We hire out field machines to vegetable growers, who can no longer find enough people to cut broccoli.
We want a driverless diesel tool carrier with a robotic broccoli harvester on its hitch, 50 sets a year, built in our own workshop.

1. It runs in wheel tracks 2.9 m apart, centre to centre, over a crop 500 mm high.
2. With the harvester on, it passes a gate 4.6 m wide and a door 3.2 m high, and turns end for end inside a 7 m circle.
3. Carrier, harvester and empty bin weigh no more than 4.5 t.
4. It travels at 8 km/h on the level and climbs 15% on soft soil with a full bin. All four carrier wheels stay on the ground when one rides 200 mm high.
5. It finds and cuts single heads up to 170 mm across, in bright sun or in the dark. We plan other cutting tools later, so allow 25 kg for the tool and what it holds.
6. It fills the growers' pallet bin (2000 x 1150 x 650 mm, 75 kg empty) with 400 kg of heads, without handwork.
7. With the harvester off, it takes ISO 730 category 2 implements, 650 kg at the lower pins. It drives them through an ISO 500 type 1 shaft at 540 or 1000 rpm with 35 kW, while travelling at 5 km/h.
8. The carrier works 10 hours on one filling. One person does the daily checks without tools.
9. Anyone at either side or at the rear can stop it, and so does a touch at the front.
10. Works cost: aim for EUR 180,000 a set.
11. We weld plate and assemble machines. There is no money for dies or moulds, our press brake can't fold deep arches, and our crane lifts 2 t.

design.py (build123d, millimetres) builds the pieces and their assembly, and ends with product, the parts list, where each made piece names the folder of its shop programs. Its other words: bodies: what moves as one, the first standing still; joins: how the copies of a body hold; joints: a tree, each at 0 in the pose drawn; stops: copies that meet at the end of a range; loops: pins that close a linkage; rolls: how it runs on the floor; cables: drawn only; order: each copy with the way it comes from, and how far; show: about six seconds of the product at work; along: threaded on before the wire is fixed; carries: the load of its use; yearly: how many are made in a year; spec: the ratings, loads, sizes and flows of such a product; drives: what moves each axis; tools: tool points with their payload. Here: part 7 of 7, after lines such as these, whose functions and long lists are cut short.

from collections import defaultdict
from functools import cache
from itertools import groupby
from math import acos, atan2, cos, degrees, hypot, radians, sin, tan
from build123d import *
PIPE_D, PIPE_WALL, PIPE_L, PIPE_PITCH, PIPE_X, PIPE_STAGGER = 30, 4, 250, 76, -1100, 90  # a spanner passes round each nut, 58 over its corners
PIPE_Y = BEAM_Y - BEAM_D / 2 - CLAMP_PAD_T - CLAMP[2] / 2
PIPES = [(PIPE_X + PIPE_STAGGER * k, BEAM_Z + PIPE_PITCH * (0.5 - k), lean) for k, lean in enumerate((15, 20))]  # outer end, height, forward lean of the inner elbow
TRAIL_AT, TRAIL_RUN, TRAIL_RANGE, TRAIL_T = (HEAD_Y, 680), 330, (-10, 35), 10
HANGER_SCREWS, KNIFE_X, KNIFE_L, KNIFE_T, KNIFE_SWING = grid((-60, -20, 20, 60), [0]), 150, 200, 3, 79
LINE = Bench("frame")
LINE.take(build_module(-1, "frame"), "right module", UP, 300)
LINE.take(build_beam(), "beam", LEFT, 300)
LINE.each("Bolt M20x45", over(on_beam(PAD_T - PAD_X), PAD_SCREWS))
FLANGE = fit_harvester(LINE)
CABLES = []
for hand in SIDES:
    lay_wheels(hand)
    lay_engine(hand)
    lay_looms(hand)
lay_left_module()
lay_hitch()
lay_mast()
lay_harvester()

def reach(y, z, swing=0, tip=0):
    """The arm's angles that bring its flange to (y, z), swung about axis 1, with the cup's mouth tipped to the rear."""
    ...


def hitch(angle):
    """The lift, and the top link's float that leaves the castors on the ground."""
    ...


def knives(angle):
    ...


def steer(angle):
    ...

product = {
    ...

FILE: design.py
    # The harvester is semi-mounted: the castors under the bin take the crop's weight and 40% of its own, and the hitch pins 6 kN.
    "carries": [{"on": ["Bin-1"], "newtons": 4000}],

    # Supply rails
    #   12 V, 90 A in each module: alternator and 74 Ah battery; main switch, 300 A fuse and 50 mm2 to the starter, 40 A fuse and 6 mm2 to the vehicle controller.
    #   12 V, 40 A switched, in each module: from that fuse through the contactor pair to the supply pin of the controller's valve outputs, and to the engine's
    #   fuel shut-off valve, 2 A, which is open only under power. All solenoids hang on it: pumps, brake release, valve block and its unloading valve,
    #   11 A on the left and 6 A on the right.
    #   12 V, 3 A: the stop board, on a fuse and a core of its own; it feeds only the four contactor coils, 1.2 A.
    #   230 V, 15 A on the harvester: generator with breaker and residual-current device, three-core cords to the arm controller and on to the vision computer;
    #   generator and controller are earthed to the base.
    #   24 V, 20 A: the arm controller's supply, for brakes, knife servos, safety scanners and the encoder wheel; cameras and monitor take theirs from the computer.
    #   Oil, closed loops to 350 bar: left pumps, 73 L/min each, to a module's manifold and two hub motors, 70 rpm; right pump, 138 L/min, to the PTO motor.
    #   Charge oil releases the brakes. No case drain passes cooler or filter: the right hub motors and the PTO motor drain straight into a tank, and so do the
    #   pumps' cases, which take the left motors' leakage and the loops' flushing oil.
    #   Oil, open loops at 210 bar, 47 L/min, each with its load-sensing line: left valve block to both steering valves, the hitch valve and the fan; right block
    #   to the implement couplers and the fan. Each returns through its cooler and filter, and so cools its tank.
    # Drivers and inputs
    #   Hub motors: pump solenoids on the left controller (3 A outputs); brake release and speed sensors on each manifold.
    #   Steering: two sections of the left valve block; angle sensors on the manifolds' input modules.
    #   Lift: one section of that block; stroke sensor on the junction box. PTO: solenoid on the right controller; speed sensor on the junction box.
    #   Engines and valve blocks: CAN from each module's controller.
    #   Scanner and camera: through the mast to the Ethernet switch in the junction box, and by one Ethernet cable on to the navigation computer, which sends its
    #   commands to the left controller by CAN. Compass, lamps and signal tower: the junction box's CAN module. Antennas: navigation computer. Display: left controller.
    #   Arm axes 1 to 6 with brakes and encoders: arm controller, by the harness through the hollow shafts. Knives: by the cable along the forearm.
    # Stop circuit
    #   Eight stop buttons, five on the carrier and three on the harvester, lie in series in two channels. Each channel is fed by a pulsed safety output of the
    #   left controller, runs through the controllers' plugs, the junction box, its implement socket and the link cable, and holds two force-guided relays on the
    #   stop board. Without an implement, or with a passive one, the bridging plug from the parking socket closes both channels in the implement socket.
    #   Each channel works one contactor of each pair and one stop input of the arm controller. On a stop both diesels lose their fuel, the pumps destroke, the
    #   spring brakes close, the valve spools centre and the unloading valves open, the load-holding valves lock steering and lift, and arm and knives lose their power.
    #   The relays' break contacts and the contactors' mirror contacts form one chain back to the left controller, which feeds the channels again only when
    #   that chain is closed and reset is pressed on the display.
    #   Three safety edges: inputs on the manifolds and the junction box; they make the left controller drop both channels.
    #   An obstacle before the mast's scanner, or silence from the navigation computer, halts travel and sets the brakes; engines and fans run on.
    #   Two safety scanners watch the ground behind and beside the bin: safety inputs of the arm controller, which stops the arm and opens both channels.
    "cables": CABLES,
    "order": LINE.steps,
    "show": [
        {"move": {**hitch(10), "trailing arm": TRAIL_RANGE[0], **steer(24)}, "seconds": 1},
        {"move": {"roll": 700, **hitch(0), "trailing arm": 0, "PTO": 720, **steer(0)}, "seconds": 1.2},
        {"move": reach(2750, 720, 15), "seconds": 0.7},
        {"move": knives(KNIFE_SWING), "seconds": 0.4},
        {"move": reach(3000, 1500), "seconds": 0.5},
        {"move": reach(3100, 2100), "seconds": 0.4},
        {"move": {**reach(3660, 2090), "arm 4": 25}, "seconds": 0.5},
        {"move": reach(3660, 1800), "seconds": 0.3},
        {"move": reach(3670, 1615, tip=35), "seconds": 0.3},  # the cup's mouth is at the bin's middle, about 300 over its floor
        {"move": knives(0), "seconds": 0.4},
        {"move": reach(3660, 1800), "seconds": 0.3},
        {"move": reach(3660, 2090), "seconds": 0.3},
        {"move": reach(3100, 2100), "seconds": 0.5},
        {"move": reach(FLANGE.Y, FLANGE.Z), "seconds": 0.4},
    ],
    "spec": {
        "grams": 4000000,  # carrier 3100 kg; harvester and bin 900 kg by estimate
        "volts": 12,
        "mates": [["Arm flange-1", "PCD 50"]],
        "flows": [{"of": "oil", "bar": 350, "in": [x + 5, PIPE_Y, z], "out": [x + PIPE_L - 5, PIPE_Y, z], "bore": 21} for x, z, _ in PIPES],
    },
}
